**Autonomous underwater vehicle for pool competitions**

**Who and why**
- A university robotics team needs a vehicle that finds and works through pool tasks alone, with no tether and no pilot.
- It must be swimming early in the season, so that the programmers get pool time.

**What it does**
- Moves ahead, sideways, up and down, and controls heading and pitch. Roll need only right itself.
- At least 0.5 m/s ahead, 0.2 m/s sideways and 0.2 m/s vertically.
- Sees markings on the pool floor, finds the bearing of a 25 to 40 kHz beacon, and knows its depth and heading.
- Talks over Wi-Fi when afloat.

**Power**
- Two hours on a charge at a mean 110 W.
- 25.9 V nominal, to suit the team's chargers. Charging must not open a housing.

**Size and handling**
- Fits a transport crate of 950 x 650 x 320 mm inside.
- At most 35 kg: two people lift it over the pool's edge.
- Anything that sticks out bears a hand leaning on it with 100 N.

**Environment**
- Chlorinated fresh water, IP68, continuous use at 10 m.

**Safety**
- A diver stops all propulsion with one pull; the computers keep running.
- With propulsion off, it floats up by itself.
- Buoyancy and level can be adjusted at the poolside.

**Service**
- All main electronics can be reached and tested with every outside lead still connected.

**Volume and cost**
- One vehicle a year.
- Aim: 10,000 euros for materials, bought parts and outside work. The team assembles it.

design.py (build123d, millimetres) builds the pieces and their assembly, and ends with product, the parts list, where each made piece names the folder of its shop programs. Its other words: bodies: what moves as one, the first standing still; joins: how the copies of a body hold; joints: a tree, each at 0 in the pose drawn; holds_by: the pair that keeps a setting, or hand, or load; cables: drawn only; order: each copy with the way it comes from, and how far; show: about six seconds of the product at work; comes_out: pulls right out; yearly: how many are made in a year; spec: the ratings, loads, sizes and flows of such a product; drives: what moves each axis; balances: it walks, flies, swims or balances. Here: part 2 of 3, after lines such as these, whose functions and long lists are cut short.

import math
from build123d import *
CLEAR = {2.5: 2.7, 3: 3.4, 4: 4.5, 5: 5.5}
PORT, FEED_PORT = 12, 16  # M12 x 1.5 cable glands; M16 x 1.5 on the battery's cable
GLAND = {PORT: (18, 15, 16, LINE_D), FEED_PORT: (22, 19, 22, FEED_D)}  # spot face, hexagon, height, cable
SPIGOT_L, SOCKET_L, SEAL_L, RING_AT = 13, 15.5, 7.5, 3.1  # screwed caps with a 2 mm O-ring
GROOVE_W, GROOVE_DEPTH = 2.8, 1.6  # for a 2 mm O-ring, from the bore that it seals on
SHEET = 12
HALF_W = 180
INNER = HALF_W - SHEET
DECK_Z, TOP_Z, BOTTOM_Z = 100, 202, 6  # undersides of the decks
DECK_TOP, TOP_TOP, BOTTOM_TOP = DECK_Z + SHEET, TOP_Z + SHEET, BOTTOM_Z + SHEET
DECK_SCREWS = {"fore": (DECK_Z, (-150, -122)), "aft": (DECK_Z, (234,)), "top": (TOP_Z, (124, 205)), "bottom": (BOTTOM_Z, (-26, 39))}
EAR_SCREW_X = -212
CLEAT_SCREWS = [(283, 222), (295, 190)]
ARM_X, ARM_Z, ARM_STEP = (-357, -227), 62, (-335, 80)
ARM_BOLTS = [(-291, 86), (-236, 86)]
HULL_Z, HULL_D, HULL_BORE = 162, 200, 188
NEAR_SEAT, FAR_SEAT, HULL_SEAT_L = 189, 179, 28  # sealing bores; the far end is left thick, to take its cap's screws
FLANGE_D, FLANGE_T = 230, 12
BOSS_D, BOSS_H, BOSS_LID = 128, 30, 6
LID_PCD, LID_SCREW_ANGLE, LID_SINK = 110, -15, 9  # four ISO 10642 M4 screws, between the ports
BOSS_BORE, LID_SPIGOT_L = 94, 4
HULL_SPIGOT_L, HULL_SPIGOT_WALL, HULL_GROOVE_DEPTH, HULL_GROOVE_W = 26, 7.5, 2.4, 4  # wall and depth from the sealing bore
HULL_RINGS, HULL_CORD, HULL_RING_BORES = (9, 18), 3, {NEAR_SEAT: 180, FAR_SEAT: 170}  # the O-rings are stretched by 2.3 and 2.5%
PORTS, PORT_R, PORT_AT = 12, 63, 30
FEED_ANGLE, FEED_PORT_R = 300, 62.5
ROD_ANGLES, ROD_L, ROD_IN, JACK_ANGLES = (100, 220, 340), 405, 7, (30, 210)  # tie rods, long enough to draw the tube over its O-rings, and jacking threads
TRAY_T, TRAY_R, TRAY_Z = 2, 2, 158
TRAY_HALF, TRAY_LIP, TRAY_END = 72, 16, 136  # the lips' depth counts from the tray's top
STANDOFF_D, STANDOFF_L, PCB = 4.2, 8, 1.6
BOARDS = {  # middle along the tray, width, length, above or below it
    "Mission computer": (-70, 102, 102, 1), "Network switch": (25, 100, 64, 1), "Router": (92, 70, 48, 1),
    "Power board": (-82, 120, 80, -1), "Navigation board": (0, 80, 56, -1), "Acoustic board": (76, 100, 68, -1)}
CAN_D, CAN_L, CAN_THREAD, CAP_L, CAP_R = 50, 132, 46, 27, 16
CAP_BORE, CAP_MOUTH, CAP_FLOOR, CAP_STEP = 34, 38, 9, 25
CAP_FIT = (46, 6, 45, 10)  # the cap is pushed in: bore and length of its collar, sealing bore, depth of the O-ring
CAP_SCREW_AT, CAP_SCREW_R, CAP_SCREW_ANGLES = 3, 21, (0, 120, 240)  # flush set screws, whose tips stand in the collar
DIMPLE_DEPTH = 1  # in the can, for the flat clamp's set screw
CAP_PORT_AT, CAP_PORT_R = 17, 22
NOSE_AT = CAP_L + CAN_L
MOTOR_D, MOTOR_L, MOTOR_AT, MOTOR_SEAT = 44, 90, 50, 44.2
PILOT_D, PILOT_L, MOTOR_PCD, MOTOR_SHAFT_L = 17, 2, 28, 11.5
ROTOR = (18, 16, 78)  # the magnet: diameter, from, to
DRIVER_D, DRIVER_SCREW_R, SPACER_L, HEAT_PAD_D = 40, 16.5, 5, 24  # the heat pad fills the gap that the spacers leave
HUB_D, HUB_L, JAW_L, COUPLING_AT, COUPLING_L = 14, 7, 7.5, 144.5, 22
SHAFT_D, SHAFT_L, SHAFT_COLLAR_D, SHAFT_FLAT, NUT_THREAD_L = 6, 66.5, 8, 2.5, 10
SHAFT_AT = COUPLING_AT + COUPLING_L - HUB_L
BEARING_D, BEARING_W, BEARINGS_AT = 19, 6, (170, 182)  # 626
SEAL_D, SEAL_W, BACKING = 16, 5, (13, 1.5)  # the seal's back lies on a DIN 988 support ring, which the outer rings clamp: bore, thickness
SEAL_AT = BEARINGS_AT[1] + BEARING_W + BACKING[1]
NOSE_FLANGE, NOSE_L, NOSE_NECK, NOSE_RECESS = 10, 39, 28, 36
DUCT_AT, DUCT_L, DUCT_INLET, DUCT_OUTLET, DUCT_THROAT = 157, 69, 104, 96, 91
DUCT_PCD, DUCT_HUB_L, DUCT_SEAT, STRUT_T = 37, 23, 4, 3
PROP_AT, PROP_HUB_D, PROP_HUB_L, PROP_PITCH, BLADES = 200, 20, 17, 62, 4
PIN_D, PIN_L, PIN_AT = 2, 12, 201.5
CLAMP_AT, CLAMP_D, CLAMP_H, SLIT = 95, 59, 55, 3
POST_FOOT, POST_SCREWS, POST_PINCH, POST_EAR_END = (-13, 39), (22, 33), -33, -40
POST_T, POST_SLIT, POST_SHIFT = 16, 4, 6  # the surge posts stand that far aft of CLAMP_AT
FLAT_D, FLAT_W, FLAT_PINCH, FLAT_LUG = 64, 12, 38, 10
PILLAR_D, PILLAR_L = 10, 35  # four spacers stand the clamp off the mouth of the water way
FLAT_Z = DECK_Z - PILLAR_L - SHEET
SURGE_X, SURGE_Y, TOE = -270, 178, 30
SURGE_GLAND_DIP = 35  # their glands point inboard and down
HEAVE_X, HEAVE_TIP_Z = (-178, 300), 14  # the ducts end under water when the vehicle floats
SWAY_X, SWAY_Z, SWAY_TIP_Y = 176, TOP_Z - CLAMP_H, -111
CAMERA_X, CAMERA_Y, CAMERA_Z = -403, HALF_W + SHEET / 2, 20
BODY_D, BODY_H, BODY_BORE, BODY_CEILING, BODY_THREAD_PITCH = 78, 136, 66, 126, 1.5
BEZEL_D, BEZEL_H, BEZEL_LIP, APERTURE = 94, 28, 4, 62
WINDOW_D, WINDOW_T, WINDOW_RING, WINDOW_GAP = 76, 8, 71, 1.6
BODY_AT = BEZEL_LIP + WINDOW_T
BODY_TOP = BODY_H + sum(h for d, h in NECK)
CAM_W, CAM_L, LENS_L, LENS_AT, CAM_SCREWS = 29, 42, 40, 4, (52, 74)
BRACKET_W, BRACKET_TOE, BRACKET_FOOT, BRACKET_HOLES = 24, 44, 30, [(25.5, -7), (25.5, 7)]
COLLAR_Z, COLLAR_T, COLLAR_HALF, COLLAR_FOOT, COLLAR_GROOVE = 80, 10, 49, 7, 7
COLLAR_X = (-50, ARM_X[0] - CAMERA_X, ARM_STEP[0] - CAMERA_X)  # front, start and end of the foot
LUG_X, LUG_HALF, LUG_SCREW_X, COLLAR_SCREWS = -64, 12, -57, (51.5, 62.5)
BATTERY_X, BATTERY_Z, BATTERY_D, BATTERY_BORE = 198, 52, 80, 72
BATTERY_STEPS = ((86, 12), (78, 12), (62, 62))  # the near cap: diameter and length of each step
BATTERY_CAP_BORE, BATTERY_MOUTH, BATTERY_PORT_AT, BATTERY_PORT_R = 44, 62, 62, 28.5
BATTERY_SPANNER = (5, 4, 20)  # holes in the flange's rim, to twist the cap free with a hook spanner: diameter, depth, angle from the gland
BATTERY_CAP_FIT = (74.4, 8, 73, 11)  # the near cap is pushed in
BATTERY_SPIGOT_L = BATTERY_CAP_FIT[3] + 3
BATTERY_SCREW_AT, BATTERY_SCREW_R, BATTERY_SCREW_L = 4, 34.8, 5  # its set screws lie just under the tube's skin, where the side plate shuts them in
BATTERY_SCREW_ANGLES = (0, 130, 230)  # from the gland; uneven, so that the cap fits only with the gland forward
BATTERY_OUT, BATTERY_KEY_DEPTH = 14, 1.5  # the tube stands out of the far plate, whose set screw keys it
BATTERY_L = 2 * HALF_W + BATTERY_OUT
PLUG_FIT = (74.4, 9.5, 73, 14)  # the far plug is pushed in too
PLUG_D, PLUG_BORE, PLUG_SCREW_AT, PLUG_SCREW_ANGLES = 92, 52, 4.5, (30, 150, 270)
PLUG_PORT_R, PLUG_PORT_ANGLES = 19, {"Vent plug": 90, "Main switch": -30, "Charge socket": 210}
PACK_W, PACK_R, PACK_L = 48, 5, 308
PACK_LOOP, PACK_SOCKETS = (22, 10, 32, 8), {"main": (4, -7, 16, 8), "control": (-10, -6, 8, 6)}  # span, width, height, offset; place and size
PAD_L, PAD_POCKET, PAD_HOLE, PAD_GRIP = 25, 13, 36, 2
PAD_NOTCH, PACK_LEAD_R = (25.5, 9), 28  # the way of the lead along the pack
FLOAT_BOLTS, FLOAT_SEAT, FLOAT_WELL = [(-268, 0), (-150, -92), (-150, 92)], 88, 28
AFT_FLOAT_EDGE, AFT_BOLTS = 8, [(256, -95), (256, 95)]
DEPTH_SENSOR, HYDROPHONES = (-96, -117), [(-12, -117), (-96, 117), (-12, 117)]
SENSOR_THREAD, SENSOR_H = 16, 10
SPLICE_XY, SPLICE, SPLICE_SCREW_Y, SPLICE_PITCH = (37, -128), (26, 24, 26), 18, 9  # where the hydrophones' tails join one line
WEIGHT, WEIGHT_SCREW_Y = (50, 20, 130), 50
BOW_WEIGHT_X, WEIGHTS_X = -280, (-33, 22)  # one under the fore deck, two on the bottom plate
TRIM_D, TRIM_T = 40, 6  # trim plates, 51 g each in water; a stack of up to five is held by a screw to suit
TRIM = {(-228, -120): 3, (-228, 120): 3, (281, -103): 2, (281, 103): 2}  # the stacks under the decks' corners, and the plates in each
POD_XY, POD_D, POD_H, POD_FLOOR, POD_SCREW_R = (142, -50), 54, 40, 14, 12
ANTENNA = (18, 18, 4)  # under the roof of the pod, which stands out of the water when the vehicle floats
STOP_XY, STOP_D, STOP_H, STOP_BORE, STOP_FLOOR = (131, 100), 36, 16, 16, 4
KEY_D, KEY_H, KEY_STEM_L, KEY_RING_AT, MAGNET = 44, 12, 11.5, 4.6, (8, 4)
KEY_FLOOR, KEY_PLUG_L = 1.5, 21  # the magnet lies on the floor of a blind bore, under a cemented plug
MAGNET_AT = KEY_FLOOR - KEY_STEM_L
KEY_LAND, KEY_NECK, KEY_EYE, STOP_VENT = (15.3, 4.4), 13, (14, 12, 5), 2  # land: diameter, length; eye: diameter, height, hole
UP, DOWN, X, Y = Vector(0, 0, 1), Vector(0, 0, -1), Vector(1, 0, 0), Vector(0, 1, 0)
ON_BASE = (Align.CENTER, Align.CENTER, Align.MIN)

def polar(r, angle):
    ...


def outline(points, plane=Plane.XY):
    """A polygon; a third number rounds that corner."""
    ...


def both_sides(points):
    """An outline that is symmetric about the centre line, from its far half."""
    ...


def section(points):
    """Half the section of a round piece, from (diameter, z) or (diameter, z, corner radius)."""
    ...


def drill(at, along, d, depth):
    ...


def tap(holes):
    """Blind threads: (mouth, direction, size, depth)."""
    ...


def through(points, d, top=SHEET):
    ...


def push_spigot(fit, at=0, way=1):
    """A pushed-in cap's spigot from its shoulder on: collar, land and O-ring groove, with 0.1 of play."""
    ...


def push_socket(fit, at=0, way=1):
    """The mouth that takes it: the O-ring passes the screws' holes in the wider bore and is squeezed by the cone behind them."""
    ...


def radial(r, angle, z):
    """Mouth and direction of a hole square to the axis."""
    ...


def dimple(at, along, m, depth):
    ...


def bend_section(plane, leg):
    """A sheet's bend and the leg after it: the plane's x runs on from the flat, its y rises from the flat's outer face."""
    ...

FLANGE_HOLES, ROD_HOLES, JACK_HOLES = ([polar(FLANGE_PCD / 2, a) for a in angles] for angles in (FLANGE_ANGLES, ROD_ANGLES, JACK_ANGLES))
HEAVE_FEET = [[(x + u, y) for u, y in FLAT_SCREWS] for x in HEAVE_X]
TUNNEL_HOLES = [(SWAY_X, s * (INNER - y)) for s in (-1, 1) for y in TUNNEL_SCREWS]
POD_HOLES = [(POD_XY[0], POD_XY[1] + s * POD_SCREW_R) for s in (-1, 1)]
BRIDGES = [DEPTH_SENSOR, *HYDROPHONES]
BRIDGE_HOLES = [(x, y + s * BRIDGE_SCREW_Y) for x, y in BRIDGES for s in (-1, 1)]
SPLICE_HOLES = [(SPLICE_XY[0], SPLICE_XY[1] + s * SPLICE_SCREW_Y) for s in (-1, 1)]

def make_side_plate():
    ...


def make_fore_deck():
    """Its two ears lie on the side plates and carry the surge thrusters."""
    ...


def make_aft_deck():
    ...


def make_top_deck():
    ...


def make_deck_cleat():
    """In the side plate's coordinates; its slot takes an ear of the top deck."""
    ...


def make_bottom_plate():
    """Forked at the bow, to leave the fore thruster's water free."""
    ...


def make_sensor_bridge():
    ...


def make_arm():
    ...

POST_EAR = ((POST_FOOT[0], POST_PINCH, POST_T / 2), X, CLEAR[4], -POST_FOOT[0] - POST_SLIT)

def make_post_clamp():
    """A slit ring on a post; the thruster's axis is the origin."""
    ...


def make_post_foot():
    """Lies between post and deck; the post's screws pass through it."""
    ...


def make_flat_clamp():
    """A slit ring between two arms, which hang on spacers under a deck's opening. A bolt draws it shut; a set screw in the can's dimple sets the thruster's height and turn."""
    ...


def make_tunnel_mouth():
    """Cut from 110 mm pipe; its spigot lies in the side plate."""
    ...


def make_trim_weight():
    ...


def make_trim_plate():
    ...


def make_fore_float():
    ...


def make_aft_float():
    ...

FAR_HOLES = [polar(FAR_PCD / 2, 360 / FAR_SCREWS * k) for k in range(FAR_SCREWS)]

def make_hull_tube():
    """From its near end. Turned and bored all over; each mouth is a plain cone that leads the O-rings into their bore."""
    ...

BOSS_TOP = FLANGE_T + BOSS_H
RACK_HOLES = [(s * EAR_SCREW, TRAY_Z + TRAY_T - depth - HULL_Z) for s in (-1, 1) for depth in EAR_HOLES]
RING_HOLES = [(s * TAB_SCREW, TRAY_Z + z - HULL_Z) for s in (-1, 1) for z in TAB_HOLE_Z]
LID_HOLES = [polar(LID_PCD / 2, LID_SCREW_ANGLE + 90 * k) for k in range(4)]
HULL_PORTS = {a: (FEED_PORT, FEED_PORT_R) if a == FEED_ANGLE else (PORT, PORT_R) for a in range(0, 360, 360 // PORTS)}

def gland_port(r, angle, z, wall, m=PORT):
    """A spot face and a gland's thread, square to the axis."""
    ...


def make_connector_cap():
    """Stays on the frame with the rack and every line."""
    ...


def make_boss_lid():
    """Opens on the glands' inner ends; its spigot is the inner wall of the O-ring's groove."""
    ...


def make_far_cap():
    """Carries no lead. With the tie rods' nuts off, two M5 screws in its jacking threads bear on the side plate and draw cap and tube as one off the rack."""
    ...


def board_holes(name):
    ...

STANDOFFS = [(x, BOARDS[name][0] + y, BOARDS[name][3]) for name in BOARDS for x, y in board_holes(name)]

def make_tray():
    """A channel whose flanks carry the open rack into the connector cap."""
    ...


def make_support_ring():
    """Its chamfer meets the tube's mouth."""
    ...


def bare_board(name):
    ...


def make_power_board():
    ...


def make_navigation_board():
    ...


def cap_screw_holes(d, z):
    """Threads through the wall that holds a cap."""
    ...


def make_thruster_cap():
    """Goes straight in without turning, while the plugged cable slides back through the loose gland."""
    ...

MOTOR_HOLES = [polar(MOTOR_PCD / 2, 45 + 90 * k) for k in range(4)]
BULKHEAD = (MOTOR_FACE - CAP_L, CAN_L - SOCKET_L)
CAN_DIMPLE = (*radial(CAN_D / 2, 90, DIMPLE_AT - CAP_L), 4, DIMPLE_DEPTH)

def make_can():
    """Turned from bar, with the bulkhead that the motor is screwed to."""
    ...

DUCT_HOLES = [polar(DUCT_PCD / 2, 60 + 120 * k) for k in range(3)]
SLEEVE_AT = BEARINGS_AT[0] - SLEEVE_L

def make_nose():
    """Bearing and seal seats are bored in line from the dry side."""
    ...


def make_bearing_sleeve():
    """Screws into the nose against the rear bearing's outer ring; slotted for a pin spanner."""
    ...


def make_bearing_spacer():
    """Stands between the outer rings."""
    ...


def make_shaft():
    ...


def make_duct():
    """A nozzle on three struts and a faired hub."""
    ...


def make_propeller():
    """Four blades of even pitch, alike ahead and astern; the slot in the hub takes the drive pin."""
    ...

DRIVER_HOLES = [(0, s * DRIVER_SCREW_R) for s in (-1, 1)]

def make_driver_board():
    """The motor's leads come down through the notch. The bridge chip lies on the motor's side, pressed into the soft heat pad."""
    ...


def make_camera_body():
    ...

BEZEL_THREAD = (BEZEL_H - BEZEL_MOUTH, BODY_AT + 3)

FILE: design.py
def make_bezel():
    """Knurled; screwed home by hand until the window lies on the body."""
    with BuildPart() as bezel:
        revolve(section([(APERTURE + 4, 0), (BEZEL_D - 4, 0), (BEZEL_D, 2), (BEZEL_D, BEZEL_H - 1.5), (BEZEL_D - 3, BEZEL_H), (BODY_D + 0.4, BEZEL_H), (BODY_D + 0.4, BEZEL_THREAD[0]),
                         (BODY_D, BEZEL_THREAD[0]), (BODY_D, BEZEL_THREAD[1]), (BODY_D + 0.4, BEZEL_THREAD[1]), (BODY_D + 0.4, BODY_AT - 1),
                         (WINDOW_D + 0.2, BODY_AT - 1), (WINDOW_D + 0.2, BEZEL_LIP), (APERTURE, BEZEL_LIP), (APERTURE, 2)]), Axis.Z)
    return bezel.part


def make_window():
    with BuildPart() as window:
        Cylinder(WINDOW_D / 2, WINDOW_T, align=ON_BASE)
        chamfer(window.edges().filter_by(GeomType.CIRCLE), 0.4)
    return window.part


def make_camera_bracket():
    """Hangs from the body's ceiling, which is its z = 0."""
    r = TRAY_R + TRAY_T
    with BuildPart() as bracket:
        extrude(bend_section(Plane((CAM_W / 2 + r, 0, 0), x_dir=-X, z_dir=-Y), BODY_CEILING - BRACKET_TOE), BRACKET_W / 2, both=True)
        with Locations((CAM_W / 2 + r, 0, 0)):
            Box(BRACKET_FOOT - CAM_W / 2 - r, BRACKET_W, TRAY_T, align=(Align.MIN, Align.CENTER, Align.MAX))
        for x, y in BRACKET_HOLES:
            drill((x, y, 0), DOWN, CLEAR[3], TRAY_T)
        for z in CAM_SCREWS:
            drill((CAM_W / 2, 0, z - BODY_CEILING), X, CLEAR[3], TRAY_T)
    return bracket.part


def collar_plan():
    front, foot, rear = COLLAR_X
    return outline(both_sides([(LUG_X, LUG_HALF, 2), (front, LUG_HALF, 5.5), (front, COLLAR_HALF, 4), (rear, COLLAR_HALF, 2)]))


def make_collar():
    """A slit plate that grips a camera body; the groove in its foot straddles the arm."""
    front, foot, rear = COLLAR_X
    with BuildPart() as collar:
        extrude(collar_plan().moved(Pos(0, 0, -COLLAR_FOOT)), COLLAR_FOOT + COLLAR_T)
        with Locations((foot, 0, 0)):
            Box(2 * BODY_D, 2 * BODY_D, COLLAR_FOOT, align=(Align.MAX, Align.CENTER, Align.MAX), mode=Mode.SUBTRACT)
        with Locations((foot, 0, -COLLAR_FOOT)):
            Box(rear - foot, SHEET + 0.2, COLLAR_GROOVE, align=(Align.MIN, Align.CENTER, Align.MIN), mode=Mode.SUBTRACT)
        through([(0, 0)], BODY_D, COLLAR_T)
        Box(-LUG_X, SLIT, COLLAR_T, align=(Align.MAX, Align.CENTER, Align.MIN), mode=Mode.SUBTRACT)
        for x in COLLAR_SCREWS:
            drill((x, 0, COLLAR_T), DOWN, 4, COLLAR_T + COLLAR_FOOT)
        drill((LUG_SCREW_X, -LUG_HALF - 2, COLLAR_T / 2), Y, CLEAR[4], LUG_HALF + 2)
        drill((LUG_SCREW_X, -LUG_HALF, COLLAR_T / 2), -Y, 8, 6)
        drill((LUG_SCREW_X, 0, COLLAR_T / 2), Y, 4, LUG_HALF + 2)
    return collar.part


# ================================================================ battery
BATTERY_DIMPLE = (*radial(BATTERY_D / 2, 90, 2 * HALF_W - SHEET / 2), 5, BATTERY_KEY_DEPTH)
BATTERY_TUBE_HOLES = [(*radial(BATTERY_D / 2, a, BATTERY_L - PLUG_SCREW_AT), CLEAR[4], 4) for a in PLUG_SCREW_ANGLES]
BATTERY_TUBE_TAPS = [(*radial(BATTERY_D / 2, 180 - a, BATTERY_SCREW_AT), 4, (BATTERY_D - BATTERY_CAP_FIT[0]) / 2 + 0.5) for a in BATTERY_SCREW_ANGLES]


def make_battery_tube():
    """From its near end; its y is down. Turned and bored all over. The cap's threads and the dimple that keys the tube are drilled in one jig."""
    near, far = push_socket(BATTERY_CAP_FIT), push_socket(PLUG_FIT, BATTERY_L, -1)
    with BuildPart() as tube:
        revolve(section([(BATTERY_D - 0.8, 0), (BATTERY_D, 0.4), (BATTERY_D, BATTERY_L - 0.4), (BATTERY_D - 0.8, BATTERY_L), *far, (BATTERY_BORE, far[-1][1] - 1),
                         (BATTERY_BORE, near[-1][1] + 1), *near[::-1]]), Axis.Z)
        for hole in BATTERY_TUBE_HOLES + BATTERY_TUBE_TAPS:
            drill(*hole)
        dimple(*BATTERY_DIMPLE)
    return tube.part


def battery_flange(d):
    t = BATTERY_STEPS[0][1]
    return [(d - 3, t), (d, t - 1.5), (d, 0.5), (d - 1, 0)]


def battery_cap_blank():
    (d1, l1), (d2, l2), (d3, l3) = BATTERY_STEPS
    top = l1 + l2 + l3
    with BuildPart() as cap:
        revolve(section([(0, top), (d3, top, 2), (d3, l1 + l2, 1), (d2 - 4, l1 + l2), (d2, l1 + l2 - 2), (d2, l1), *battery_flange(d1), *push_spigot(BATTERY_CAP_FIT, 0, -1),
                         (BATTERY_MOUTH, -BATTERY_SPIGOT_L), (BATTERY_MOUTH, 0), (BATTERY_CAP_BORE, 9), (BATTERY_CAP_BORE, top - 6), (0, top - 6)]), Axis.Z)
    return cap.part


BATTERY_CAP_HOLES = [(*radial(BATTERY_STEPS[0][0] / 2, BATTERY_SPANNER[2] + a, BATTERY_STEPS[0][1] / 2), *BATTERY_SPANNER[:2]) for a in (0, 180)]
BATTERY_CAP_DIMPLES = [(*radial(BATTERY_CAP_FIT[0] / 2, a, -BATTERY_SCREW_AT), 4, BATTERY_CAP_FIT[0] / 2 - BATTERY_SCREW_R) for a in BATTERY_SCREW_ANGLES]


def make_battery_cap():
    """Goes straight in; the set screws in its dimples hold it and turn its gland toward the bow."""
    with BuildPart() as cap:
        add(battery_cap_blank())
        gland_port(BATTERY_PORT_R, 0, BATTERY_PORT_AT, BATTERY_PORT_R - BATTERY_CAP_BORE / 2, FEED_PORT)
        for hole in BATTERY_CAP_HOLES:
            drill(*hole)
        for hole in BATTERY_CAP_DIMPLES:
            dimple(*hole)
    return cap.part


PLUG_L = BATTERY_OUT + BATTERY_SPIGOT_L
PLUG_TAPS = [(*radial(PLUG_FIT[0] / 2, a, -PLUG_SCREW_AT), 4, 6.5) for a in PLUG_SCREW_ANGLES]
PLUG_PORTS = {name: polar(PLUG_PORT_R, -a) for name, a in PLUG_PORT_ANGLES.items()}


def battery_plug_blank():
    """Its skirt bears on the pack's pad; fingers draw it by the rim."""
    skirt, step = BATTERY_BORE - 0.4, 2 * PLUG_SCREW_AT
    with BuildPart() as plug:
        revolve(section([(0, BATTERY_STEPS[0][1]), *battery_flange(PLUG_D), *push_spigot(PLUG_FIT, 0, -1)[:-1], (skirt, -PLUG_FIT[3] - 3.2), (skirt, 0.5 - PLUG_L), (skirt - 1, -PLUG_L),
                         (BATTERY_MOUTH, -PLUG_L), (BATTERY_MOUTH, -step), (PLUG_BORE, -step), (PLUG_BORE, 0), (0, 0)]), Axis.Z)
    return plug.part


def make_battery_plug():
    """Carries the relief valve, the main switch and the charging socket, so it is opened only to change the pack."""
    with BuildPart() as plug:
        add(battery_plug_blank())
        through(PLUG_PORTS.values(), PORT, BATTERY_STEPS[0][1])
        tap(PLUG_TAPS)
    return plug.part


def make_battery_pad():
    with BuildPart() as pad:
        Cylinder((BATTERY_BORE + PAD_GRIP) / 2, PAD_L, align=ON_BASE)
        with BuildSketch(Plane.XY.offset(PAD_L)):
            RectangleRounded(PACK_W - PAD_GRIP, PACK_W - PAD_GRIP, PACK_R)
        extrude(amount=-PAD_POCKET, mode=Mode.SUBTRACT)
        through([(0, 0)], PAD_HOLE, PAD_L)
        floor, width = PAD_NOTCH
        with BuildSketch(), Locations((-floor - BATTERY_BORE / 4, 0)):
            SlotOverall(BATTERY_BORE / 2, width)
        extrude(amount=PAD_L, mode=Mode.SUBTRACT)
    return pad.part


# ================================================================ compass pod and stop switch
POD_TAPS = [((s * POD_SCREW_R, 0, 0), UP, 4, 9.5) for s in (-1, 1)] + [((0, s * POD_SCREW_R, POD_FLOOR), DOWN, 2.5, 6.5) for s in (-1, 1)]


def make_compass_pod():
    mouth = push_socket(CAP_FIT, POD_H, -1)
    with BuildPart() as pod:
        revolve(section([(0, 0), (POD_D - 1, 0), (POD_D, 0.5), (POD_D, POD_H - 0.5), (POD_D - 1, POD_H), *mouth, (CAP_MOUTH, mouth[-1][1]), (CAP_MOUTH, POD_FLOOR), (0, POD_FLOOR)]), Axis.Z)
        tap(POD_TAPS)
        for hole in cap_screw_holes(POD_D, POD_H - CAP_SCREW_AT):
            drill(*hole)
    return pod.part


def make_pod_cap():
    """A thruster's cap in PVC, on which the antenna's adhesive holds."""
    with BuildPart() as cap:
        add(make_thruster_cap())
    return cap.part


STOP_VENT_HOLE = (*radial(STOP_D / 2, 0, STOP_FLOOR + STOP_VENT), STOP_VENT, (STOP_D - STOP_BORE) / 2 + 1)
KEY_EYE_HOLE = (*radial(KEY_EYE[0] / 2, 0, KEY_H + KEY_EYE[1] / 2), KEY_EYE[2], KEY_EYE[0])


def make_stop_socket():
    """Water comes in under the key by a vent, so that it doesn't suck."""
    with BuildPart() as seat:
        revolve(section([(8, -SHEET), (17.6, -SHEET), (20, 1.2 - SHEET), (20, -3), (17.6, -3), (17.6, 0), (STOP_D, 0), (STOP_D, STOP_H - 2), (STOP_D - 4, STOP_H),
                         (STOP_BORE + 1.2, STOP_H), (STOP_BORE, STOP_H - 1.5), (STOP_BORE, STOP_FLOOR), (8, STOP_FLOOR)]), Axis.Z)
        drill(*STOP_VENT_HOLE)
    return seat.part


def make_stop_key():
    """Its magnet holds the reed switch shut; an O-ring keeps it in the socket. The land is too short to cock in the bore, and the lanyard pulls on the axis.
    The magnet goes in from above and lies on the key's own floor, so it always leaves with the key."""
    (land, length), (eye_d, eye_h, _) = KEY_LAND, KEY_EYE
    groove, top = STOP_BORE - 2 * GROOVE_DEPTH, KEY_H + eye_h
    half = [(KEY_NECK, length / 2), (land, length / 2), (land, GROOVE_W / 2), (groove, GROOVE_W / 2)]
    stem = [(d, z - KEY_RING_AT) for d, z in half] + [(d, -z - KEY_RING_AT) for d, z in half[::-1]]
    with BuildPart() as key:
        revolve(section([(0, top), (eye_d, top, 2), (eye_d, KEY_H, 1), (KEY_D, KEY_H, 5), (KEY_D, 0, 1), (KEY_NECK, 0), *stem,
                         (KEY_NECK - 2, -KEY_STEM_L), (0, -KEY_STEM_L)]), Axis.Z)
        drill((0, 0, MAGNET_AT), UP, MAGNET[0] + 0.1, top - MAGNET_AT)
        drill(*KEY_EYE_HOLE)
    return key.part


def make_key_plug():
    """Solvent-cemented into the key under the lanyard's hole; it holds the magnet down and keeps it dry."""
    return make_ring(0, MAGNET[0], KEY_PLUG_L, 0.3)


# ================================================================ bought parts
def hexagon(across, z, height, mode=Mode.ADD):
    with BuildSketch(Plane.XY.offset(z)) as sketch:
        RegularPolygon(across / 2, 6, major_radius=False)
    extrude(sketch.sketch, height, mode=mode)


def make_screw(m, length):
    """ISO 4762; ISO 7045 at M2.5."""
    head, height, key = {2.5: (5, 2.1, 1.5), 3: (5.5, 3, 2.5), 4: (7, 4, 3), 5: (8.5, 5, 4)}[m]
    with BuildPart() as screw:
        revolve(section([(0, -length), (0.76 * m, -length), (m, 0.12 * m - length), (m, 0), (head, 0), (head, 0.9 * height), (0.9 * head, height), (0, height)]), Axis.Z)
        hexagon(key, 0.45 * height, height, Mode.SUBTRACT)
    return screw.part


def make_stud(length):
    with BuildPart() as stud:
        Cylinder(2.5, length, align=(Align.CENTER, Align.CENTER, Align.MAX))
        chamfer(stud.edges().filter_by(GeomType.CIRCLE), 0.6)
    return stud.part


def make_sunk_screw():
    """ISO 10642 M4 x 12."""
    with BuildPart() as screw:
        revolve(section([(0, -12), (3.2, -12), (4, -11.6), (4, (4 - LID_SINK) / 2), (LID_SINK, 0), (0, 0)]), Axis.Z)
        hexagon(2.5, -1.5, 1.5, Mode.SUBTRACT)
    return screw.part


def make_set_screw(m, length):
    """ISO 4026."""
    with BuildPart() as screw:
        revolve(section([(0, -length), (0.76 * m, -length), (m, 0.12 * m - length), (m, 0), (0, 0)]), Axis.Z)
        hexagon(m / 2, -0.39 * length, length, Mode.SUBTRACT)
    return screw.part


def make_lock_nut(m):
    """ISO 10511."""
    across, flats, collar, height = {4: (7, 3.2, 6.6, 5), 5: (8, 4.7, 7.5, 6.2)}[m]
    with BuildPart() as nut:
        hexagon(across, 0, flats)
        Cylinder(collar / 2, height, align=ON_BASE)
        through([(0, 0)], m, height)
    return nut.part


def make_ring(bore, outside, height, edge=0):
    """Washers, spacers, stand-offs, bearing rings, pins and magnets."""
    with BuildPart() as ring:
        Cylinder(outside / 2, height, align=ON_BASE)
        if bore:
            through([(0, 0)], bore, height)
        if edge:
            chamfer(ring.edges().filter_by(GeomType.CIRCLE), edge)
    return ring.part


def make_o_ring(bore, cord):
    with BuildPart() as ring:
        Torus((bore + cord) / 2, cord / 2)
    return ring.part


def make_hull_o_ring(seat_d):
    """As it lies stretched in its groove."""
    return make_o_ring(seat_d - 2 * HULL_GROOVE_DEPTH, HULL_CORD)


def make_shaft_seal():
    """Its lip, drawn free, faces the water."""
    with BuildPart() as seal:
        revolve(section([(SHAFT_D + 0.6, 0), (SEAL_D - 0.8, 0), (SEAL_D, 0.4), (SEAL_D, SEAL_W - 0.4), (SEAL_D - 0.8, SEAL_W), (SEAL_D - 3, SEAL_W), (SEAL_D - 3, 1.5), (SHAFT_D + 3, 1.5), (SHAFT_D + 3, SEAL_W - 0.5),
                         (SHAFT_D + 0.6, SEAL_W - 0.5), (SHAFT_D - 0.4, SEAL_W - 1.5), (SHAFT_D + 0.6, 2)]), Axis.Z)
    return seal.part


def make_gland(m):
    seat_d, across, height, cable = GLAND[m]
    with BuildPart() as gland:
        revolve(section([(0, -7), (m, -7), (m, 0), (seat_d - 1, 0), (seat_d - 1, 1.5), (m + 1, 1.5), (m + 1, height - 4), (across, height - 4), (across, height, 3), (0, height)]), Axis.Z)
        hexagon(across, 1.5, 3)
        hexagon(across, 5.5, height - 9.5)
        drill((0, 0, -7), UP, cable, height + 7)
        drill((0, 0, -7), UP, m - 4, 7)
    return gland.part


def make_port_unit(d, length):
    """Vent plug, charging socket and main switch: an M12 x 1.5 stud, a hexagon with its face seal, and a round body."""
    with BuildPart() as unit:
        revolve(section([(0, -FLANGE_T), (PORT, -FLANGE_T), (PORT, 0), (d, 0), (d, length, 2), (0, length)]), Axis.Z)
        hexagon(19, 0, 6)
    return unit.part


SWITCH_D, SWITCH_L, SWITCH_SPINDLE = 16, 14, (6, 8)


def make_switch_body():
    with BuildPart() as body:
        add(make_port_unit(SWITCH_D, SWITCH_L))
        drill((0, 0, SWITCH_L), DOWN, *SWITCH_SPINDLE)
    return body.part


def make_switch_knob():
    spindle, length = SWITCH_SPINDLE
    with BuildPart() as knob:
        revolve(section([(0, -length), (spindle, -length), (spindle, 0), (20, 0), (20, 4, 1), (0, 4)]), Axis.Z)
        with BuildSketch(Plane.XY.offset(4)):
            SlotOverall(18, 6)
        extrude(amount=10)
    return knob.part


def make_wet_sensor(tip_d, tip_l):
    """Hydrophone and depth sensor: the tip under an M16 x 1.5 stud, the cable moulded into the top."""
    with BuildPart() as sensor:
        revolve(section([(0, -SHEET - tip_l), (tip_d, -SHEET - tip_l, tip_l - 1), (tip_d, -SHEET), (SENSOR_THREAD, -SHEET), (SENSOR_THREAD, 0), (14, 0), (14, 5), (9, SENSOR_H), (0, SENSOR_H)]), Axis.Z)
        hexagon(19, 0, 5)
    return sensor.part


def make_splice():
    """Moulded round the joints of one line and three tails."""
    w, length, height = SPLICE
    with BuildPart() as splice:
        Box(w, length, height, align=ON_BASE)
        fillet(splice.edges().group_by(Axis.Z)[-1], 2)
        with BuildSketch():
            RectangleRounded(w, 2 * length, 5)
        extrude(amount=4)
        through([(0, s * SPLICE_SCREW_Y) for s in (-1, 1)], CLEAR[4], 4)
    return splice.part


def make_reed_switch():
    with BuildPart() as switch:
        revolve(section([(0, -10), (8, -10), (10, -4), (8, -4), (8, SHEET + STOP_FLOOR - 0.5), (0, SHEET + STOP_FLOOR - 0.5)]), Axis.Z)
        hexagon(12, -4, 4)
    return switch.part


def make_motor_stator():
    with BuildPart() as stator:
        revolve(section([(0, 0), (MOTOR_D - 1, 0), (MOTOR_D, 0.5), (MOTOR_D, MOTOR_L - 0.5), (MOTOR_D - 1, MOTOR_L), (PILOT_D, MOTOR_L), (PILOT_D, MOTOR_L + PILOT_L - 0.5), (PILOT_D - 1, MOTOR_L + PILOT_L), (SHAFT_D + 0.1, MOTOR_L + PILOT_L),
                         (SHAFT_D + 0.1, ROTOR[2] + 0.5), (ROTOR[0] + 1, ROTOR[2] + 0.5), (ROTOR[0] + 1, ROTOR[1] - 0.5), (SHAFT_D + 0.1, ROTOR[1] - 0.5), (SHAFT_D + 0.1, 5), (0, 5)]), Axis.Z)
        for x, y in MOTOR_HOLES:
            drill((x, y, MOTOR_L), DOWN, 3, 7)
        for x, y in DRIVER_HOLES:
            drill((x, y, 0), UP, 2.5, 6)
    return stator.part


def make_motor_rotor():
    with BuildPart() as rotor:
        with Locations((0, 0, 5.1)):
            Cylinder(SHAFT_D / 2, MOTOR_L + MOTOR_SHAFT_L - 5.1, align=ON_BASE)
        with Locations((0, 0, ROTOR[1])):
            Cylinder(ROTOR[0] / 2, ROTOR[2] - ROTOR[1], align=ON_BASE)
        with Locations((SHAFT_FLAT, 0, MOTOR_L + MOTOR_SHAFT_L - HUB_L)):
            Box(SHAFT_D, SHAFT_D, HUB_L, align=(Align.MIN, Align.CENTER, Align.MIN), mode=Mode.SUBTRACT)
    return rotor.part


def sectors(angles, z):
    """45 degree sectors of the coupling, outside its core."""
    with BuildSketch(Plane.XY.offset(z)) as sketch:
        for a in angles:
            Polygon(polar(1, a - 22.5), polar(HUB_D, a - 22.5), polar(HUB_D, a + 22.5), polar(1, a + 22.5), align=None)
        Circle(HUB_D / 2, mode=Mode.INTERSECT)
        Circle(3.5, mode=Mode.SUBTRACT)
    return sketch.sketch


def make_coupling_hub():
    with BuildPart() as hub:
        Cylinder(HUB_D / 2, HUB_L, align=ON_BASE)
        extrude(sectors((45, 225), HUB_L), JAW_L)
        through([(0, 0)], SHAFT_D, HUB_L)
        drill((0, 0, HUB_L / 2), X, 3, HUB_D)
    return hub.part


def make_spider():
    with BuildPart() as spider:
        Cylinder(3.5, COUPLING_L - 2 * HUB_L, align=ON_BASE)
        extrude(sectors((0, 90, 180, 270), 0), COUPLING_L - 2 * HUB_L)
    return spider.part


def make_camera():
    """In the body's coordinates: lens, case and the network plug."""
    with BuildPart() as camera:
        revolve(section([(0, LENS_AT + 2), (24, LENS_AT + 2), (26, LENS_AT), (30, LENS_AT), (30, LENS_AT + 14), (28, LENS_AT + 14), (28, LENS_AT + LENS_L), (0, LENS_AT + LENS_L)]), Axis.Z)
        with Locations((0, 0, LENS_AT + LENS_L)):
            Box(CAM_W, CAM_W, CAM_L, align=ON_BASE)
            Box(16, 14, CAM_L + 18, align=ON_BASE)
        for z in CAM_SCREWS:
            drill((CAM_W / 2, 0, z), -X, 3, 5.5)
    return camera.part


PACK_SOCKET_H = 8


def make_battery_pack():
    """At its far end stand two sockets and a webbing loop, by which pack and pads are drawn out."""
    span, width, height, offset = PACK_LOOP
    with BuildPart() as pack:
        with BuildSketch():
            RectangleRounded(PACK_W, PACK_W, PACK_R)
        extrude(amount=PACK_L / 2, both=True)
        with BuildSketch(Plane.XZ.offset(-offset)):
            with Locations((0, PACK_L / 2)):
                SlotOverall(2 * height, span, rotation=90)
                SlotOverall(2 * height - 3, span - 3, rotation=90, mode=Mode.SUBTRACT)
        extrude(amount=width / 2, both=True)
        for x, y, *size in PACK_SOCKETS.values():
            with Locations((x, y, PACK_L / 2)):
                Box(*size, PACK_SOCKET_H, align=ON_BASE)
    return pack.part


def make_module(name, blocks):
    """A bought board with its sockets and sinks: (x, y, width, length, height)."""
    with BuildPart() as module:
        add(bare_board(name))
        for x, y, *size in blocks:
            with Locations((x, y, PCB)):
                Box(*size, align=ON_BASE)
    return module.part


def make_antenna():
    with BuildPart() as antenna:
        Box(*ANTENNA, align=ON_BASE)
    return antenna.part


def make_compass():
    with BuildPart() as compass:
        Box(20, 30, PCB, align=ON_BASE)
        Box(14, 14, PCB + 3, align=ON_BASE)
        through([(0, s * POD_SCREW_R) for s in (-1, 1)], CLEAR[2.5], PCB)
    return compass.part


# ================================================================ where the copies stand
def seat(at, z_dir, x_dir=None):
    return Plane(origin=at, x_dir=x_dir, z_dir=z_dir).location


def on(places, *offsets):
    return [place * offset for place in places for offset in offsets]


def up(z):
    return Pos(0, 0, z)


def head(hole, out=0):
    """Where a screw's head stands over a hole."""
    at, along = Vector(hole[0]), Vector(hole[1])
    return seat(at - along * out, -along)


def point(place, *xyz):
    return (place * Pos(*xyz)).position


def way(place, v):
    return point(place, *v) - place.position


FLIP = Rot(180, 0, 0)
SURGE_WAYS = [Vector(*polar(1, s * TOE), 0) for s in (-1, 1)]
SURGE_AT = [Vector(SURGE_X, s * SURGE_Y, DECK_TOP + CLAMP_H) for s in (-1, 1)]
THRUSTER_NAMES = ("near surge", "far surge", "sway", "fore heave", "aft heave")
INBOARD = [UP.cross(w) * -s for s, w in zip((-1, 1), SURGE_WAYS)]
DIP_COS, DIP_SIN = polar(1, SURGE_GLAND_DIP)
THRUSTERS = [*(seat(at - w * CLAMP_AT, w, u * DIP_COS + DOWN * DIP_SIN) for at, w, u in zip(SURGE_AT, SURGE_WAYS, INBOARD)), seat((SWAY_X, SWAY_TIP_Y, SWAY_Z), Y, -X),
             *(seat((x, 0, HEAVE_TIP_Z), UP, -Y) for x in HEAVE_X)]
POST_CLAMPS = [*(seat(at + w * POST_SHIFT, u.cross(UP), u) * up(-POST_T / 2) for at, w, u in zip(SURGE_AT, SURGE_WAYS, INBOARD)), seat((SWAY_X, SWAY_TIP_Y + CLAMP_AT, SWAY_Z), Y, X) * up(-POST_T / 2)]
FLAT_CLAMPS = [seat((x, 0, FLAT_Z), UP, -X) for x in HEAVE_X]
POD = seat((*POD_XY, TOP_TOP), UP, -Y)
CAPS = THRUSTERS + [POD * up(POD_H + CAP_L) * FLIP]
HUBS = on(THRUSTERS, up(COUPLING_AT), up(COUPLING_AT + COUPLING_L) * FLIP)
DRIVERS = on(THRUSTERS, up(MOTOR_AT - SPACER_L - PCB))
NEAR_CAP, FAR_CAP = seat((0, -HALF_W, HULL_Z), -Y, X), seat((0, HALF_W, HULL_Z), Y, X)
BATTERY_ENDS = [seat((BATTERY_X, s * HALF_W, BATTERY_Z), s * Y, -X) for s in (-1, 1)]
BATTERY_TUBE = seat((BATTERY_X, -HALF_W, BATTERY_Z), Y, X)
PLUG, PACK = BATTERY_TUBE * up(BATTERY_L), BATTERY_TUBE * up(HALF_W)
PLUG_UNITS = {name: PLUG * Pos(x, y, BATTERY_STEPS[0][1]) for name, (x, y) in PLUG_PORTS.items()}
SIDES = [seat((0, y, 0), -Y, X) for y in (-INNER, HALF_W)]
CAMERAS = [Pos(CAMERA_X, s * CAMERA_Y, CAMERA_Z + BODY_AT) for s in (-1, 1)]
COLLARS = [Pos(CAMERA_X, s * CAMERA_Y, COLLAR_Z) for s in (-1, 1)]
STOP = Pos(*STOP_XY, TOP_TOP)

BOARD_AT = {name: Pos(0, y, TRAY_Z + TRAY_T / 2) * (Location() if side > 0 else FLIP) * up(STANDOFF_L - TRAY_T / 2) for name, (y, w, length, side) in BOARDS.items()}
HULL_GLANDS = {a: NEAR_CAP * Rot(0, 0, a) * seat((r, 0, PORT_AT), X, Y) for a, (m, r) in HULL_PORTS.items()}
CAP_GLANDS = on(CAPS, seat((CAP_PORT_R, 0, CAP_PORT_AT), X, Y))
CAMERA_GLANDS = on(CAMERAS, up(BODY_TOP))
GLANDS = CAP_GLANDS + CAMERA_GLANDS + [place for a, place in HULL_GLANDS.items() if a != FEED_ANGLE]
FEED_GLANDS = [BATTERY_ENDS[0] * seat((BATTERY_PORT_R, 0, BATTERY_PORT_AT), X, Y), HULL_GLANDS[FEED_ANGLE]]
CAP_SCREWS = on(THRUSTERS, *map(head, cap_screw_holes(CAN_D, CAP_L + CAP_SCREW_AT)))
POD_CAP_SCREWS = on([POD], *map(head, cap_screw_holes(POD_D, POD_H - CAP_SCREW_AT)))
PLUG_SCREWS = on([BATTERY_TUBE], *map(head, BATTERY_TUBE_HOLES))
BATTERY_SCREWS = on([BATTERY_TUBE], *(head(hole, BATTERY_SCREW_R + BATTERY_SCREW_L - BATTERY_D / 2) for hole in BATTERY_TUBE_TAPS))
SENSOR_Z = BOTTOM_TOP + SHEET
FRAME_SCREWS = [seat((x, s * HALF_W, z + SHEET / 2), s * Y) for s in (-1, 1) for z, xs in DECK_SCREWS.values() for x in xs]
FLANGE_SEATS = [seat((x, -INNER, HULL_Z + z), Y) for x, z in FLANGE_HOLES]
ROD_SEATS = [seat((x, HALF_W + FLANGE_T, HULL_Z + z), Y) for x, z in ROD_HOLES]
WEIGHTS = [Pos(BOW_WEIGHT_X, 0, DECK_Z) * FLIP, *(Pos(x, 0, BOTTOM_TOP) for x in WEIGHTS_X)]
TRIM_PLATES = [seat((*xy, DECK_Z - k * TRIM_T), DOWN) for xy, n in TRIM.items() for k in range(n)]
TRIM_SEATS = [seat((*xy, DECK_Z - n * TRIM_T), DOWN) for xy, n in TRIM.items()]
COLLAR_SEATS = [seat((CAMERA_X + x, s * CAMERA_Y, ARM_Z), DOWN) for s in (-1, 1) for x in COLLAR_SCREWS]
POST_SEATS = on(POST_CLAMPS, *(seat((u, -CLAMP_H - SHEET, POST_T / 2), -Y) for u in POST_SCREWS))
BOLT_SEATS = [seat((x, s * INNER, z), -s * Y) for s in (-1, 1) for x, z in ARM_BOLTS] + [seat((x, y, z), w) for z, w in ((DECK_Z, DOWN), (TOP_TOP, UP)) for x, y in AFT_BOLTS]
NUT_SEATS = on(THRUSTERS, up(PROP_AT + PROP_HUB_L)) + BOLT_SEATS + ROD_SEATS
FLOAT_SEATS = [Pos(x, y, DECK_TOP + FLOAT_SEAT) for x, y in FLOAT_BOLTS]
PINCH_SCREWS = on(POST_CLAMPS, head(POST_EAR)) + on(COLLARS, seat((LUG_SCREW_X, -LUG_HALF, COLLAR_T / 2), -Y))
PINCH_SEATS = on(FLAT_CLAMPS, *(seat((FLAT_PINCH, s * FLAT_LUG, SHEET / 2), s * Y) for s in (-1, 1)))
SPACERS = on(THRUSTERS, *(Pos(x, y, MOTOR_AT) * FLIP for x, y in DRIVER_HOLES)) + [POD * Pos(0, s * POD_SCREW_R, POD_FLOOR) for s in (-1, 1)]
WASHER_4, WASHER_5, WIDE_WASHER = 0.8, 1, 1.5

if __name__ == "__main__":
    side_plate, arm, collar, post_clamp, flat_clamp = make_side_plate(), make_arm(), make_collar(), make_post_clamp(), make_flat_clamp()
    tunnel_mouth, trim_weight, trim_plate, battery_pad = make_tunnel_mouth(), make_trim_weight(), make_trim_plate(), make_battery_pad()
    cleat, bridge, vent_plug, backing = make_deck_cleat(), make_sensor_bridge(), make_port_unit(14, 14), make_ring(BACKING[0], BEARING_D - 0.1, BACKING[1])
    can, thruster_cap, nose, sleeve, shaft = make_can(), make_thruster_cap(), make_nose(), make_bearing_sleeve(), make_shaft()
    duct, propeller, driver_board, bearing_spacer = make_duct(), make_propeller(), make_driver_board(), make_bearing_spacer()
    camera_body, bezel, window, bracket, camera = make_camera_body(), make_bezel(), make_window(), make_camera_bracket(), make_camera()
    stator, rotor, hub, spider, seal = make_motor_stator(), make_motor_rotor(), make_coupling_hub(), make_spider(), make_shaft_seal()
    inner_ring, outer_ring = make_ring(SHAFT_D, 10.2, BEARING_W, 0.3), make_ring(10.6, BEARING_D, BEARING_W, 0.3)
    pin, spacer, standoff = make_ring(0, PIN_D, PIN_L, 0.2), make_ring(CLEAR[2.5], 5, SPACER_L), make_ring(3, STANDOFF_D, STANDOFF_L)
    heat_pad = make_ring(0, HEAT_PAD_D, SPACER_L)
    washer_4, washer_5, wide_washer = make_ring(4.3, 9, WASHER_4), make_ring(5.3, 10, WASHER_5), make_ring(5.3, 25, WIDE_WASHER)
    cap_ring, nose_ring, window_ring, battery_ring = make_o_ring(41, 2), make_o_ring(43, 2), make_o_ring(WINDOW_RING, 2), make_o_ring(69, 2)
    hull_ring, far_ring, post_foot, pillar = make_hull_o_ring(NEAR_SEAT), make_hull_o_ring(FAR_SEAT), make_post_foot(), make_ring(4.3, PILLAR_D, PILLAR_L)
    gland, feed_gland, hydrophone, lock_nut, pinch_nut = make_gland(PORT), make_gland(FEED_PORT), make_wet_sensor(13, 5), make_lock_nut(5), make_lock_nut(4)
    set_screw, long_set_screw, clamp_set_screw, sunk_screw = make_set_screw(3, 4), make_set_screw(3, 6), make_set_screw(4, 10), make_sunk_screw()
    m2_5x12, m3x6, m3x8, m3x10 = make_screw(2.5, 12), make_screw(3, 6), make_screw(3, 8), make_screw(3, 10)
    m4x8, m4x12, m4x20, m4x25, m4x30 = make_screw(4, 8), make_screw(4, 12), make_screw(4, 20), make_screw(4, 25), make_screw(4, 30)
    m5x25, m5x30, m5x35, m5x100 = make_screw(5, 25), make_screw(5, 30), make_screw(5, 35), make_screw(5, 100)
    m4x55, m5x40, battery_set_screw = make_screw(4, 55), make_screw(5, 40), make_set_screw(4, BATTERY_SCREW_L)
    stud, tie_rod = make_stud(130), make_stud(ROD_L)
    assembly = Compound(children=[
        *[p * side_plate for p in SIDES],  # Side plate
        *[p * up(s * SHEET) * cleat for s, p in zip((-1, 1), SIDES)],  # Deck cleat
        *[seat((x, s * HALF_W, z), s * Y) * m5x25 for s in (-1, 1) for x, z in CLEAT_SCREWS],  # Cleat screw
        up(DECK_Z) * make_fore_deck(),  # Fore deck-1
        up(DECK_Z) * make_aft_deck(),  # Aft deck-1
        up(TOP_Z) * make_top_deck(),  # Top deck-1
        up(BOTTOM_Z) * make_bottom_plate(),  # Bottom plate-1
        *[seat((0, y, 0), -Y, X) * arm for y in (-HALF_W, HALF_W + SHEET)],  # Arm
        *[p * post_clamp for p in POST_CLAMPS],  # Post clamp
        *[p * seat((0, -CLAMP_H, POST_T / 2), Y, X) * post_foot for p in POST_CLAMPS],  # Post foot
        *[p * flat_clamp for p in FLAT_CLAMPS],  # Flat clamp
        *[Pos(x, y, FLAT_Z + SHEET) * pillar for feet in HEAVE_FEET for x, y in feet],  # Clamp spacer
        *[seat((SWAY_X, s * INNER, SWAY_Z), -s * Y, UP) * tunnel_mouth for s in (-1, 1)],  # Tunnel mouth
        up(DECK_TOP) * make_fore_float(),  # Fore float-1
        up(DECK_TOP) * make_aft_float(),  # Aft float-1
        *[p * trim_weight for p in WEIGHTS],  # Trim weight
        *[p * trim_plate for p in TRIM_PLATES],  # Trim plate
        *[p * washer_5 for p in TRIM_SEATS],  # Trim washer
        *[p * up(WASHER_5) * m5x30 for p in TRIM_SEATS[:2]],  # Fore trim screw
        *[p * up(WASHER_5) * m5x25 for p in TRIM_SEATS[2:]],  # Aft trim screw
        *[p * m5x25 for p in FRAME_SCREWS],  # Frame screw
        *[Pos(EAR_SCREW_X, s * (INNER + SHEET / 2), DECK_TOP) * m5x25 for s in (-1, 1)],  # Frame screw
        *[p * m5x30 for p in on(WEIGHTS, *(Pos(0, s * WEIGHT_SCREW_Y, WEIGHT[1]) for s in (-1, 1)))],  # Weight screw
        *[seat((x, s * (HALF_W + SHEET), z), s * Y) * m5x35 for s in (-1, 1) for x, z in ARM_BOLTS],  # Arm bolt
        *[Pos(x, y, TOP_TOP + 8) * stud for x, y in AFT_BOLTS],  # Float stud
        *[p * wide_washer for p in FLOAT_SEATS],  # Float washer
        *[p * up(WIDE_WASHER) * m5x100 for p in FLOAT_SEATS],  # Fore float bolt
        *[p * washer_5 for p in NUT_SEATS],  # Nut washer
        *[p * up(WASHER_5) * lock_nut for p in NUT_SEATS],  # Lock nut
        *[p * m4x20 for p in PINCH_SCREWS],  # Pinch screw
        *[p * up(WASHER_4) * m4x30 for p in PINCH_SEATS[::2]],  # Pinch bolt
        *[p * washer_4 for p in PINCH_SEATS],  # Pinch washer
        *[p * up(WASHER_4) * pinch_nut for p in PINCH_SEATS[1::2]],  # Pinch nut
        *[p * up(CAP_L) * head(CAN_DIMPLE, 10 - DIMPLE_DEPTH) * clamp_set_screw for p in THRUSTERS[3:]],  # Clamp set screw
        *[p * washer_5 for p in POST_SEATS],  # Post washer
        *[p * up(WASHER_5) * m5x40 for p in POST_SEATS],  # Post screw
        *[seat((x, y, FLAT_Z), DOWN) * m4x55 for feet in HEAVE_FEET for x, y in feet],  # Clamp screw
        *[p * washer_4 for p in FLANGE_SEATS + COLLAR_SEATS],  # Screw washer
        *[p * up(WASHER_4) * m4x20 for p in FLANGE_SEATS],  # Flange screw
        *[Pos(x, y, TOP_TOP) * m4x20 for x, y in TUNNEL_HOLES],  # Tunnel screw
        seat((0, -HALF_W, HULL_Z), Y, X) * make_hull_tube(),  # Hull tube-1
        NEAR_CAP * make_connector_cap(),  # Connector cap-1
        NEAR_CAP * up(BOSS_TOP) * make_boss_lid(),  # Boss lid-1
        NEAR_CAP * up(BOSS_TOP - GROOVE_DEPTH / 2) * make_o_ring(BOSS_BORE, 2),  # Lid O-ring-1
        *[NEAR_CAP * Pos(x, y, BOSS_TOP + BOSS_LID) * sunk_screw for x, y in LID_HOLES],  # Lid screw
        FAR_CAP * make_far_cap(),  # Far cap-1
        *[FAR_CAP * Pos(x, y, FLANGE_T) * m4x20 for x, y in FAR_HOLES],  # Far cap screw
        *[NEAR_CAP * up(-z) * hull_ring for z in HULL_RINGS],  # Hull O-ring
        *[FAR_CAP * up(-z) * far_ring for z in HULL_RINGS],  # Far O-ring
        *[NEAR_CAP * Pos(x, y, ROD_IN) * tie_rod for x, y in ROD_HOLES],  # Tie rod
        up(TRAY_Z) * make_tray(),  # Tray-1
        seat((0, TRAY_END, HULL_Z), Y, -X) * make_support_ring(),  # Support ring-1
        *[seat((x, TRAY_T - HALF_W, HULL_Z + z), Y) * m4x8 for x, z in RACK_HOLES],  # Tray screw
        *[seat((x, TRAY_END - TRAY_T, HULL_Z + z), -Y) * m4x12 for x, z in RING_HOLES],  # Ring screw
        *[seat((x, y, TRAY_Z + TRAY_T * (side < 0)), side * UP) * standoff for x, y, side in STANDOFFS],  # Standoff
        *[BOARD_AT[name] * Pos(x, y, PCB) * m3x6 for name in BOARDS for x, y in board_holes(name)],  # Board screw
        BOARD_AT["Mission computer"] * make_module("Mission computer", [(0, -4, 72, 70, 22), (-22, 42, 16, 18, 14), (2, 42, 15, 18, 16), (26, 43, 10, 16, 11)]),  # Mission computer-1
        BOARD_AT["Network switch"] * make_module("Network switch", [(0, -20, 80, 22, 14), (0, 10, 22, 22, 6), (32, 14, 12, 10, 11)]),  # Network switch-1
        BOARD_AT["Router"] * make_module("Router", [(-12, -13, 16, 21, 14), (4, 10, 30, 20, 4), (16, -14, 10, 12, 9)]),  # Router-1
        BOARD_AT["Acoustic board"] * make_module("Acoustic board", [(0, -4, 24, 24, 3), (0, 27, 60, 10, 10), (30, -8, 10, 20, 9)]),  # Acoustic board-1
        BOARD_AT["Power board"] * make_power_board(),  # Power board-1
        BOARD_AT["Navigation board"] * make_navigation_board(),  # Navigation board-1
        *[p * vent_plug for p in (FAR_CAP * up(FLANGE_T), PLUG_UNITS["Vent plug"])],  # Vent plug
        *[p * gland for p in GLANDS],  # Gland
        *[p * feed_gland for p in FEED_GLANDS],  # Battery gland
        *[p * up(CAP_L) * can for p in THRUSTERS],  # Can
        *[p * thruster_cap for p in THRUSTERS],  # Thruster cap
        CAPS[5] * make_pod_cap(),  # Pod cap-1
        *[p * up(CAP_L + CAP_FIT[3]) * cap_ring for p in CAPS],  # Cap O-ring
        *[p * set_screw for p in CAP_SCREWS],  # Cap set screw
        *[p * long_set_screw for p in POD_CAP_SCREWS],  # Pod set screw
        *[p * up(NOSE_AT) * nose for p in THRUSTERS],  # Nose
        *[p * up(NOSE_AT - RING_AT) * nose_ring for p in THRUSTERS],  # Nose O-ring
        *[p * up(MOTOR_AT) * stator for p in THRUSTERS],  # Motor stator
        *[p * up(MOTOR_AT) * rotor for p in THRUSTERS],  # Motor rotor
        *[p * m3x8 for p in on(THRUSTERS, *(Pos(x, y, CAP_L + BULKHEAD[1]) for x, y in MOTOR_HOLES))],  # Motor screw
        *[p * up(MOTOR_AT - SPACER_L) * heat_pad for p in THRUSTERS],  # Heat pad
        *[p * driver_board for p in DRIVERS],  # Driver board
        *[p * spacer for p in SPACERS],  # Spacer
        *[p * up(SPACER_L + PCB) * m2_5x12 for p in SPACERS],  # Spacer screw
        *[p * hub for p in HUBS],  # Coupling hub
        *[p * seat((SHAFT_FLAT + 4, 0, HUB_L / 2), X) * set_screw for p in HUBS],  # Set screw
        *[p * up(COUPLING_AT + HUB_L) * spider for p in THRUSTERS],  # Spider
        *[p * up(SHAFT_AT) * shaft for p in THRUSTERS],  # Shaft
        *[p * inner_ring for p in on(THRUSTERS, *map(up, BEARINGS_AT))],  # Bearing inner ring
        *[p * outer_ring for p in on(THRUSTERS, *map(up, BEARINGS_AT))],  # Bearing outer ring
        *[p * up(BEARINGS_AT[0] + BEARING_W) * bearing_spacer for p in THRUSTERS],  # Bearing spacer
        *[p * up(SLEEVE_AT) * sleeve for p in THRUSTERS],  # Bearing sleeve
        *[p * up(SEAL_AT) * seal for p in THRUSTERS],  # Shaft seal
        *[p * up(SEAL_AT - BACKING[1]) * backing for p in THRUSTERS],  # Seal backing
        *[p * up(DUCT_AT) * duct for p in THRUSTERS],  # Duct
        *[p * m3x10 for p in on(THRUSTERS, *(Pos(x, y, NOSE_AT + NOSE_FLANGE + DUCT_SEAT) for x, y in DUCT_HOLES))],  # Duct screw
        *[p * seat((-PIN_L / 2, 0, PIN_AT), X) * pin for p in THRUSTERS],  # Drive pin
        *[p * up(PROP_AT) * propeller for p in THRUSTERS],  # Propeller
        *[p * collar for p in COLLARS],  # Collar
        *[p * up(WASHER_4) * m4x25 for p in COLLAR_SEATS],  # Collar screw
        *[p * camera_body for p in CAMERAS],  # Camera body
        *[p * up(-BODY_AT) * bezel for p in CAMERAS],  # Bezel
        *[p * up(-WINDOW_T) * window for p in CAMERAS],  # Window
        *[p * up(WINDOW_GAP / 2) * window_ring for p in CAMERAS],  # Window O-ring
        *[p * up(BODY_CEILING) * bracket for p in CAMERAS],  # Camera bracket
        *[p * camera for p in CAMERAS],  # Camera
        *[p * m3x6 for p in on(CAMERAS, *(seat((CAM_W / 2 + TRAY_T, 0, z), X) for z in CAM_SCREWS))],  # Camera screw
        *[p * m3x6 for p in on(CAMERAS, *(seat((x, y, BODY_CEILING - TRAY_T), DOWN) for x, y in BRACKET_HOLES))],  # Bracket screw
        BATTERY_TUBE * make_battery_tube(),  # Battery tube-1
        BATTERY_TUBE * head(BATTERY_DIMPLE, 12 - BATTERY_KEY_DEPTH) * make_set_screw(5, 12),  # Tube set screw-1
        BATTERY_ENDS[0] * make_battery_cap(),  # Battery cap-1
        BATTERY_ENDS[0] * up(-BATTERY_CAP_FIT[3]) * battery_ring,  # Battery O-ring-1
        *[p * battery_set_screw for p in BATTERY_SCREWS],  # Battery set screw
        PLUG * make_battery_plug(),  # Battery plug-1
        PLUG * up(-PLUG_FIT[3]) * battery_ring,  # Plug O-ring-1
        *[p * m4x8 for p in PLUG_SCREWS],  # Plug screw
        PLUG_UNITS["Main switch"] * make_switch_body(),  # Main switch-1
        PLUG_UNITS["Main switch"] * up(SWITCH_L) * make_switch_knob(),  # Main switch knob-1
        PLUG_UNITS["Charge socket"] * make_port_unit(16, 28),  # Charge socket-1
        *[p * up(-BATTERY_SPIGOT_L) * FLIP * battery_pad for p in BATTERY_ENDS],  # Battery pad
        PACK * make_battery_pack(),  # Battery pack-1
        *[Pos(x, y, BOTTOM_TOP) * bridge for x, y in BRIDGES],  # Sensor bridge
        *[Pos(x, y, SENSOR_Z) * m4x20 for x, y in BRIDGE_HOLES],  # Bridge screw
        *[Pos(x, y, SENSOR_Z) * hydrophone for x, y in HYDROPHONES],  # Hydrophone
        Pos(*DEPTH_SENSOR, SENSOR_Z) * make_wet_sensor(10, 3),  # Depth sensor-1
        Pos(*SPLICE_XY, BOTTOM_TOP) * make_splice(),  # Splice-1
        *[Pos(x, y, BOTTOM_TOP + 4) * m4x12 for x, y in SPLICE_HOLES],  # Splice screw
        POD * make_compass_pod(),  # Compass pod-1
        POD * up(POD_FLOOR + SPACER_L) * make_compass(),  # Compass-1
        CAPS[5] * up(CAP_FLOOR) * make_antenna(),  # Antenna-1
        *[seat((x, y, TOP_Z), DOWN) * m4x20 for x, y in POD_HOLES],  # Pod screw
        STOP * make_stop_socket(),  # Stop socket-1
        STOP * up(-SHEET) * make_reed_switch(),  # Reed switch-1
        STOP * up(STOP_H) * make_stop_key(),  # Stop key-1
        STOP * up(STOP_H - KEY_RING_AT) * make_o_ring(12.5, 2),  # Key O-ring-1
        STOP * up(STOP_H + MAGNET_AT) * make_ring(0, *MAGNET, 0.2),  # Key magnet-1
        STOP * up(STOP_H + MAGNET_AT + MAGNET[1]) * make_key_plug(),  # Key plug-1
    ])


# ================================================================ lines
def numbers(v):
    return [round(c, 3) + 0.0 for c in v]


def lead(d, points, finish="black plastic", radius=None, body="frame"):
    """A cable along straights, with a bend of that radius at each corner."""
    points, radius = [Vector(p) for p in points], radius or 3.3 * d
    ways = [(b - a).normalized() for a, b in zip(points, points[1:])]
    stations = [(points[0], ways[0])]
    for corner, before, after in zip(points[1:], ways, ways[1:]):
        reach = radius * math.tan(math.radians(before.get_angle(after)) / 2)
        stations += [(corner - before * reach, before), (corner + after * reach, after)]
    stations.append((points[-1], ways[-1]))
    return {"d": d, "finish": finish, "through": [[body, numbers(p), numbers(w)] for p, w in stations]}


PALE = "#e6e2da plastic"


def line(port, points, end):
    """A cable from the connector cap's gland at that angle, ending in the far gland or moulded into its unit."""
    return lead(GLAND[HULL_PORTS[port][0]][3], [point(HULL_GLANDS[port], 0, 0, 2), *points, end], PALE)


def round_hull(angle, r, y=-HALF_W - PORT_AT):
    x, z = polar(r, angle)
    return Vector(x, y, HULL_Z + z)


def mouth(gland, out=2):
    return point(gland, 0, 0, out)


def flank(k, along, inboard, z):
    """Beside a surge thruster: along its axis from the clamp, inboard of it, and the height."""
    p = SURGE_AT[k] + SURGE_WAYS[k] * along + INBOARD[k] * inboard
    return Vector(p.X, p.Y, z)


def to_surge(k):
    return [flank(k, 25, 43.5, 124), flank(k, -40, 43.5, 124), point(THRUSTERS[k], 59, 0, CAP_PORT_AT)]
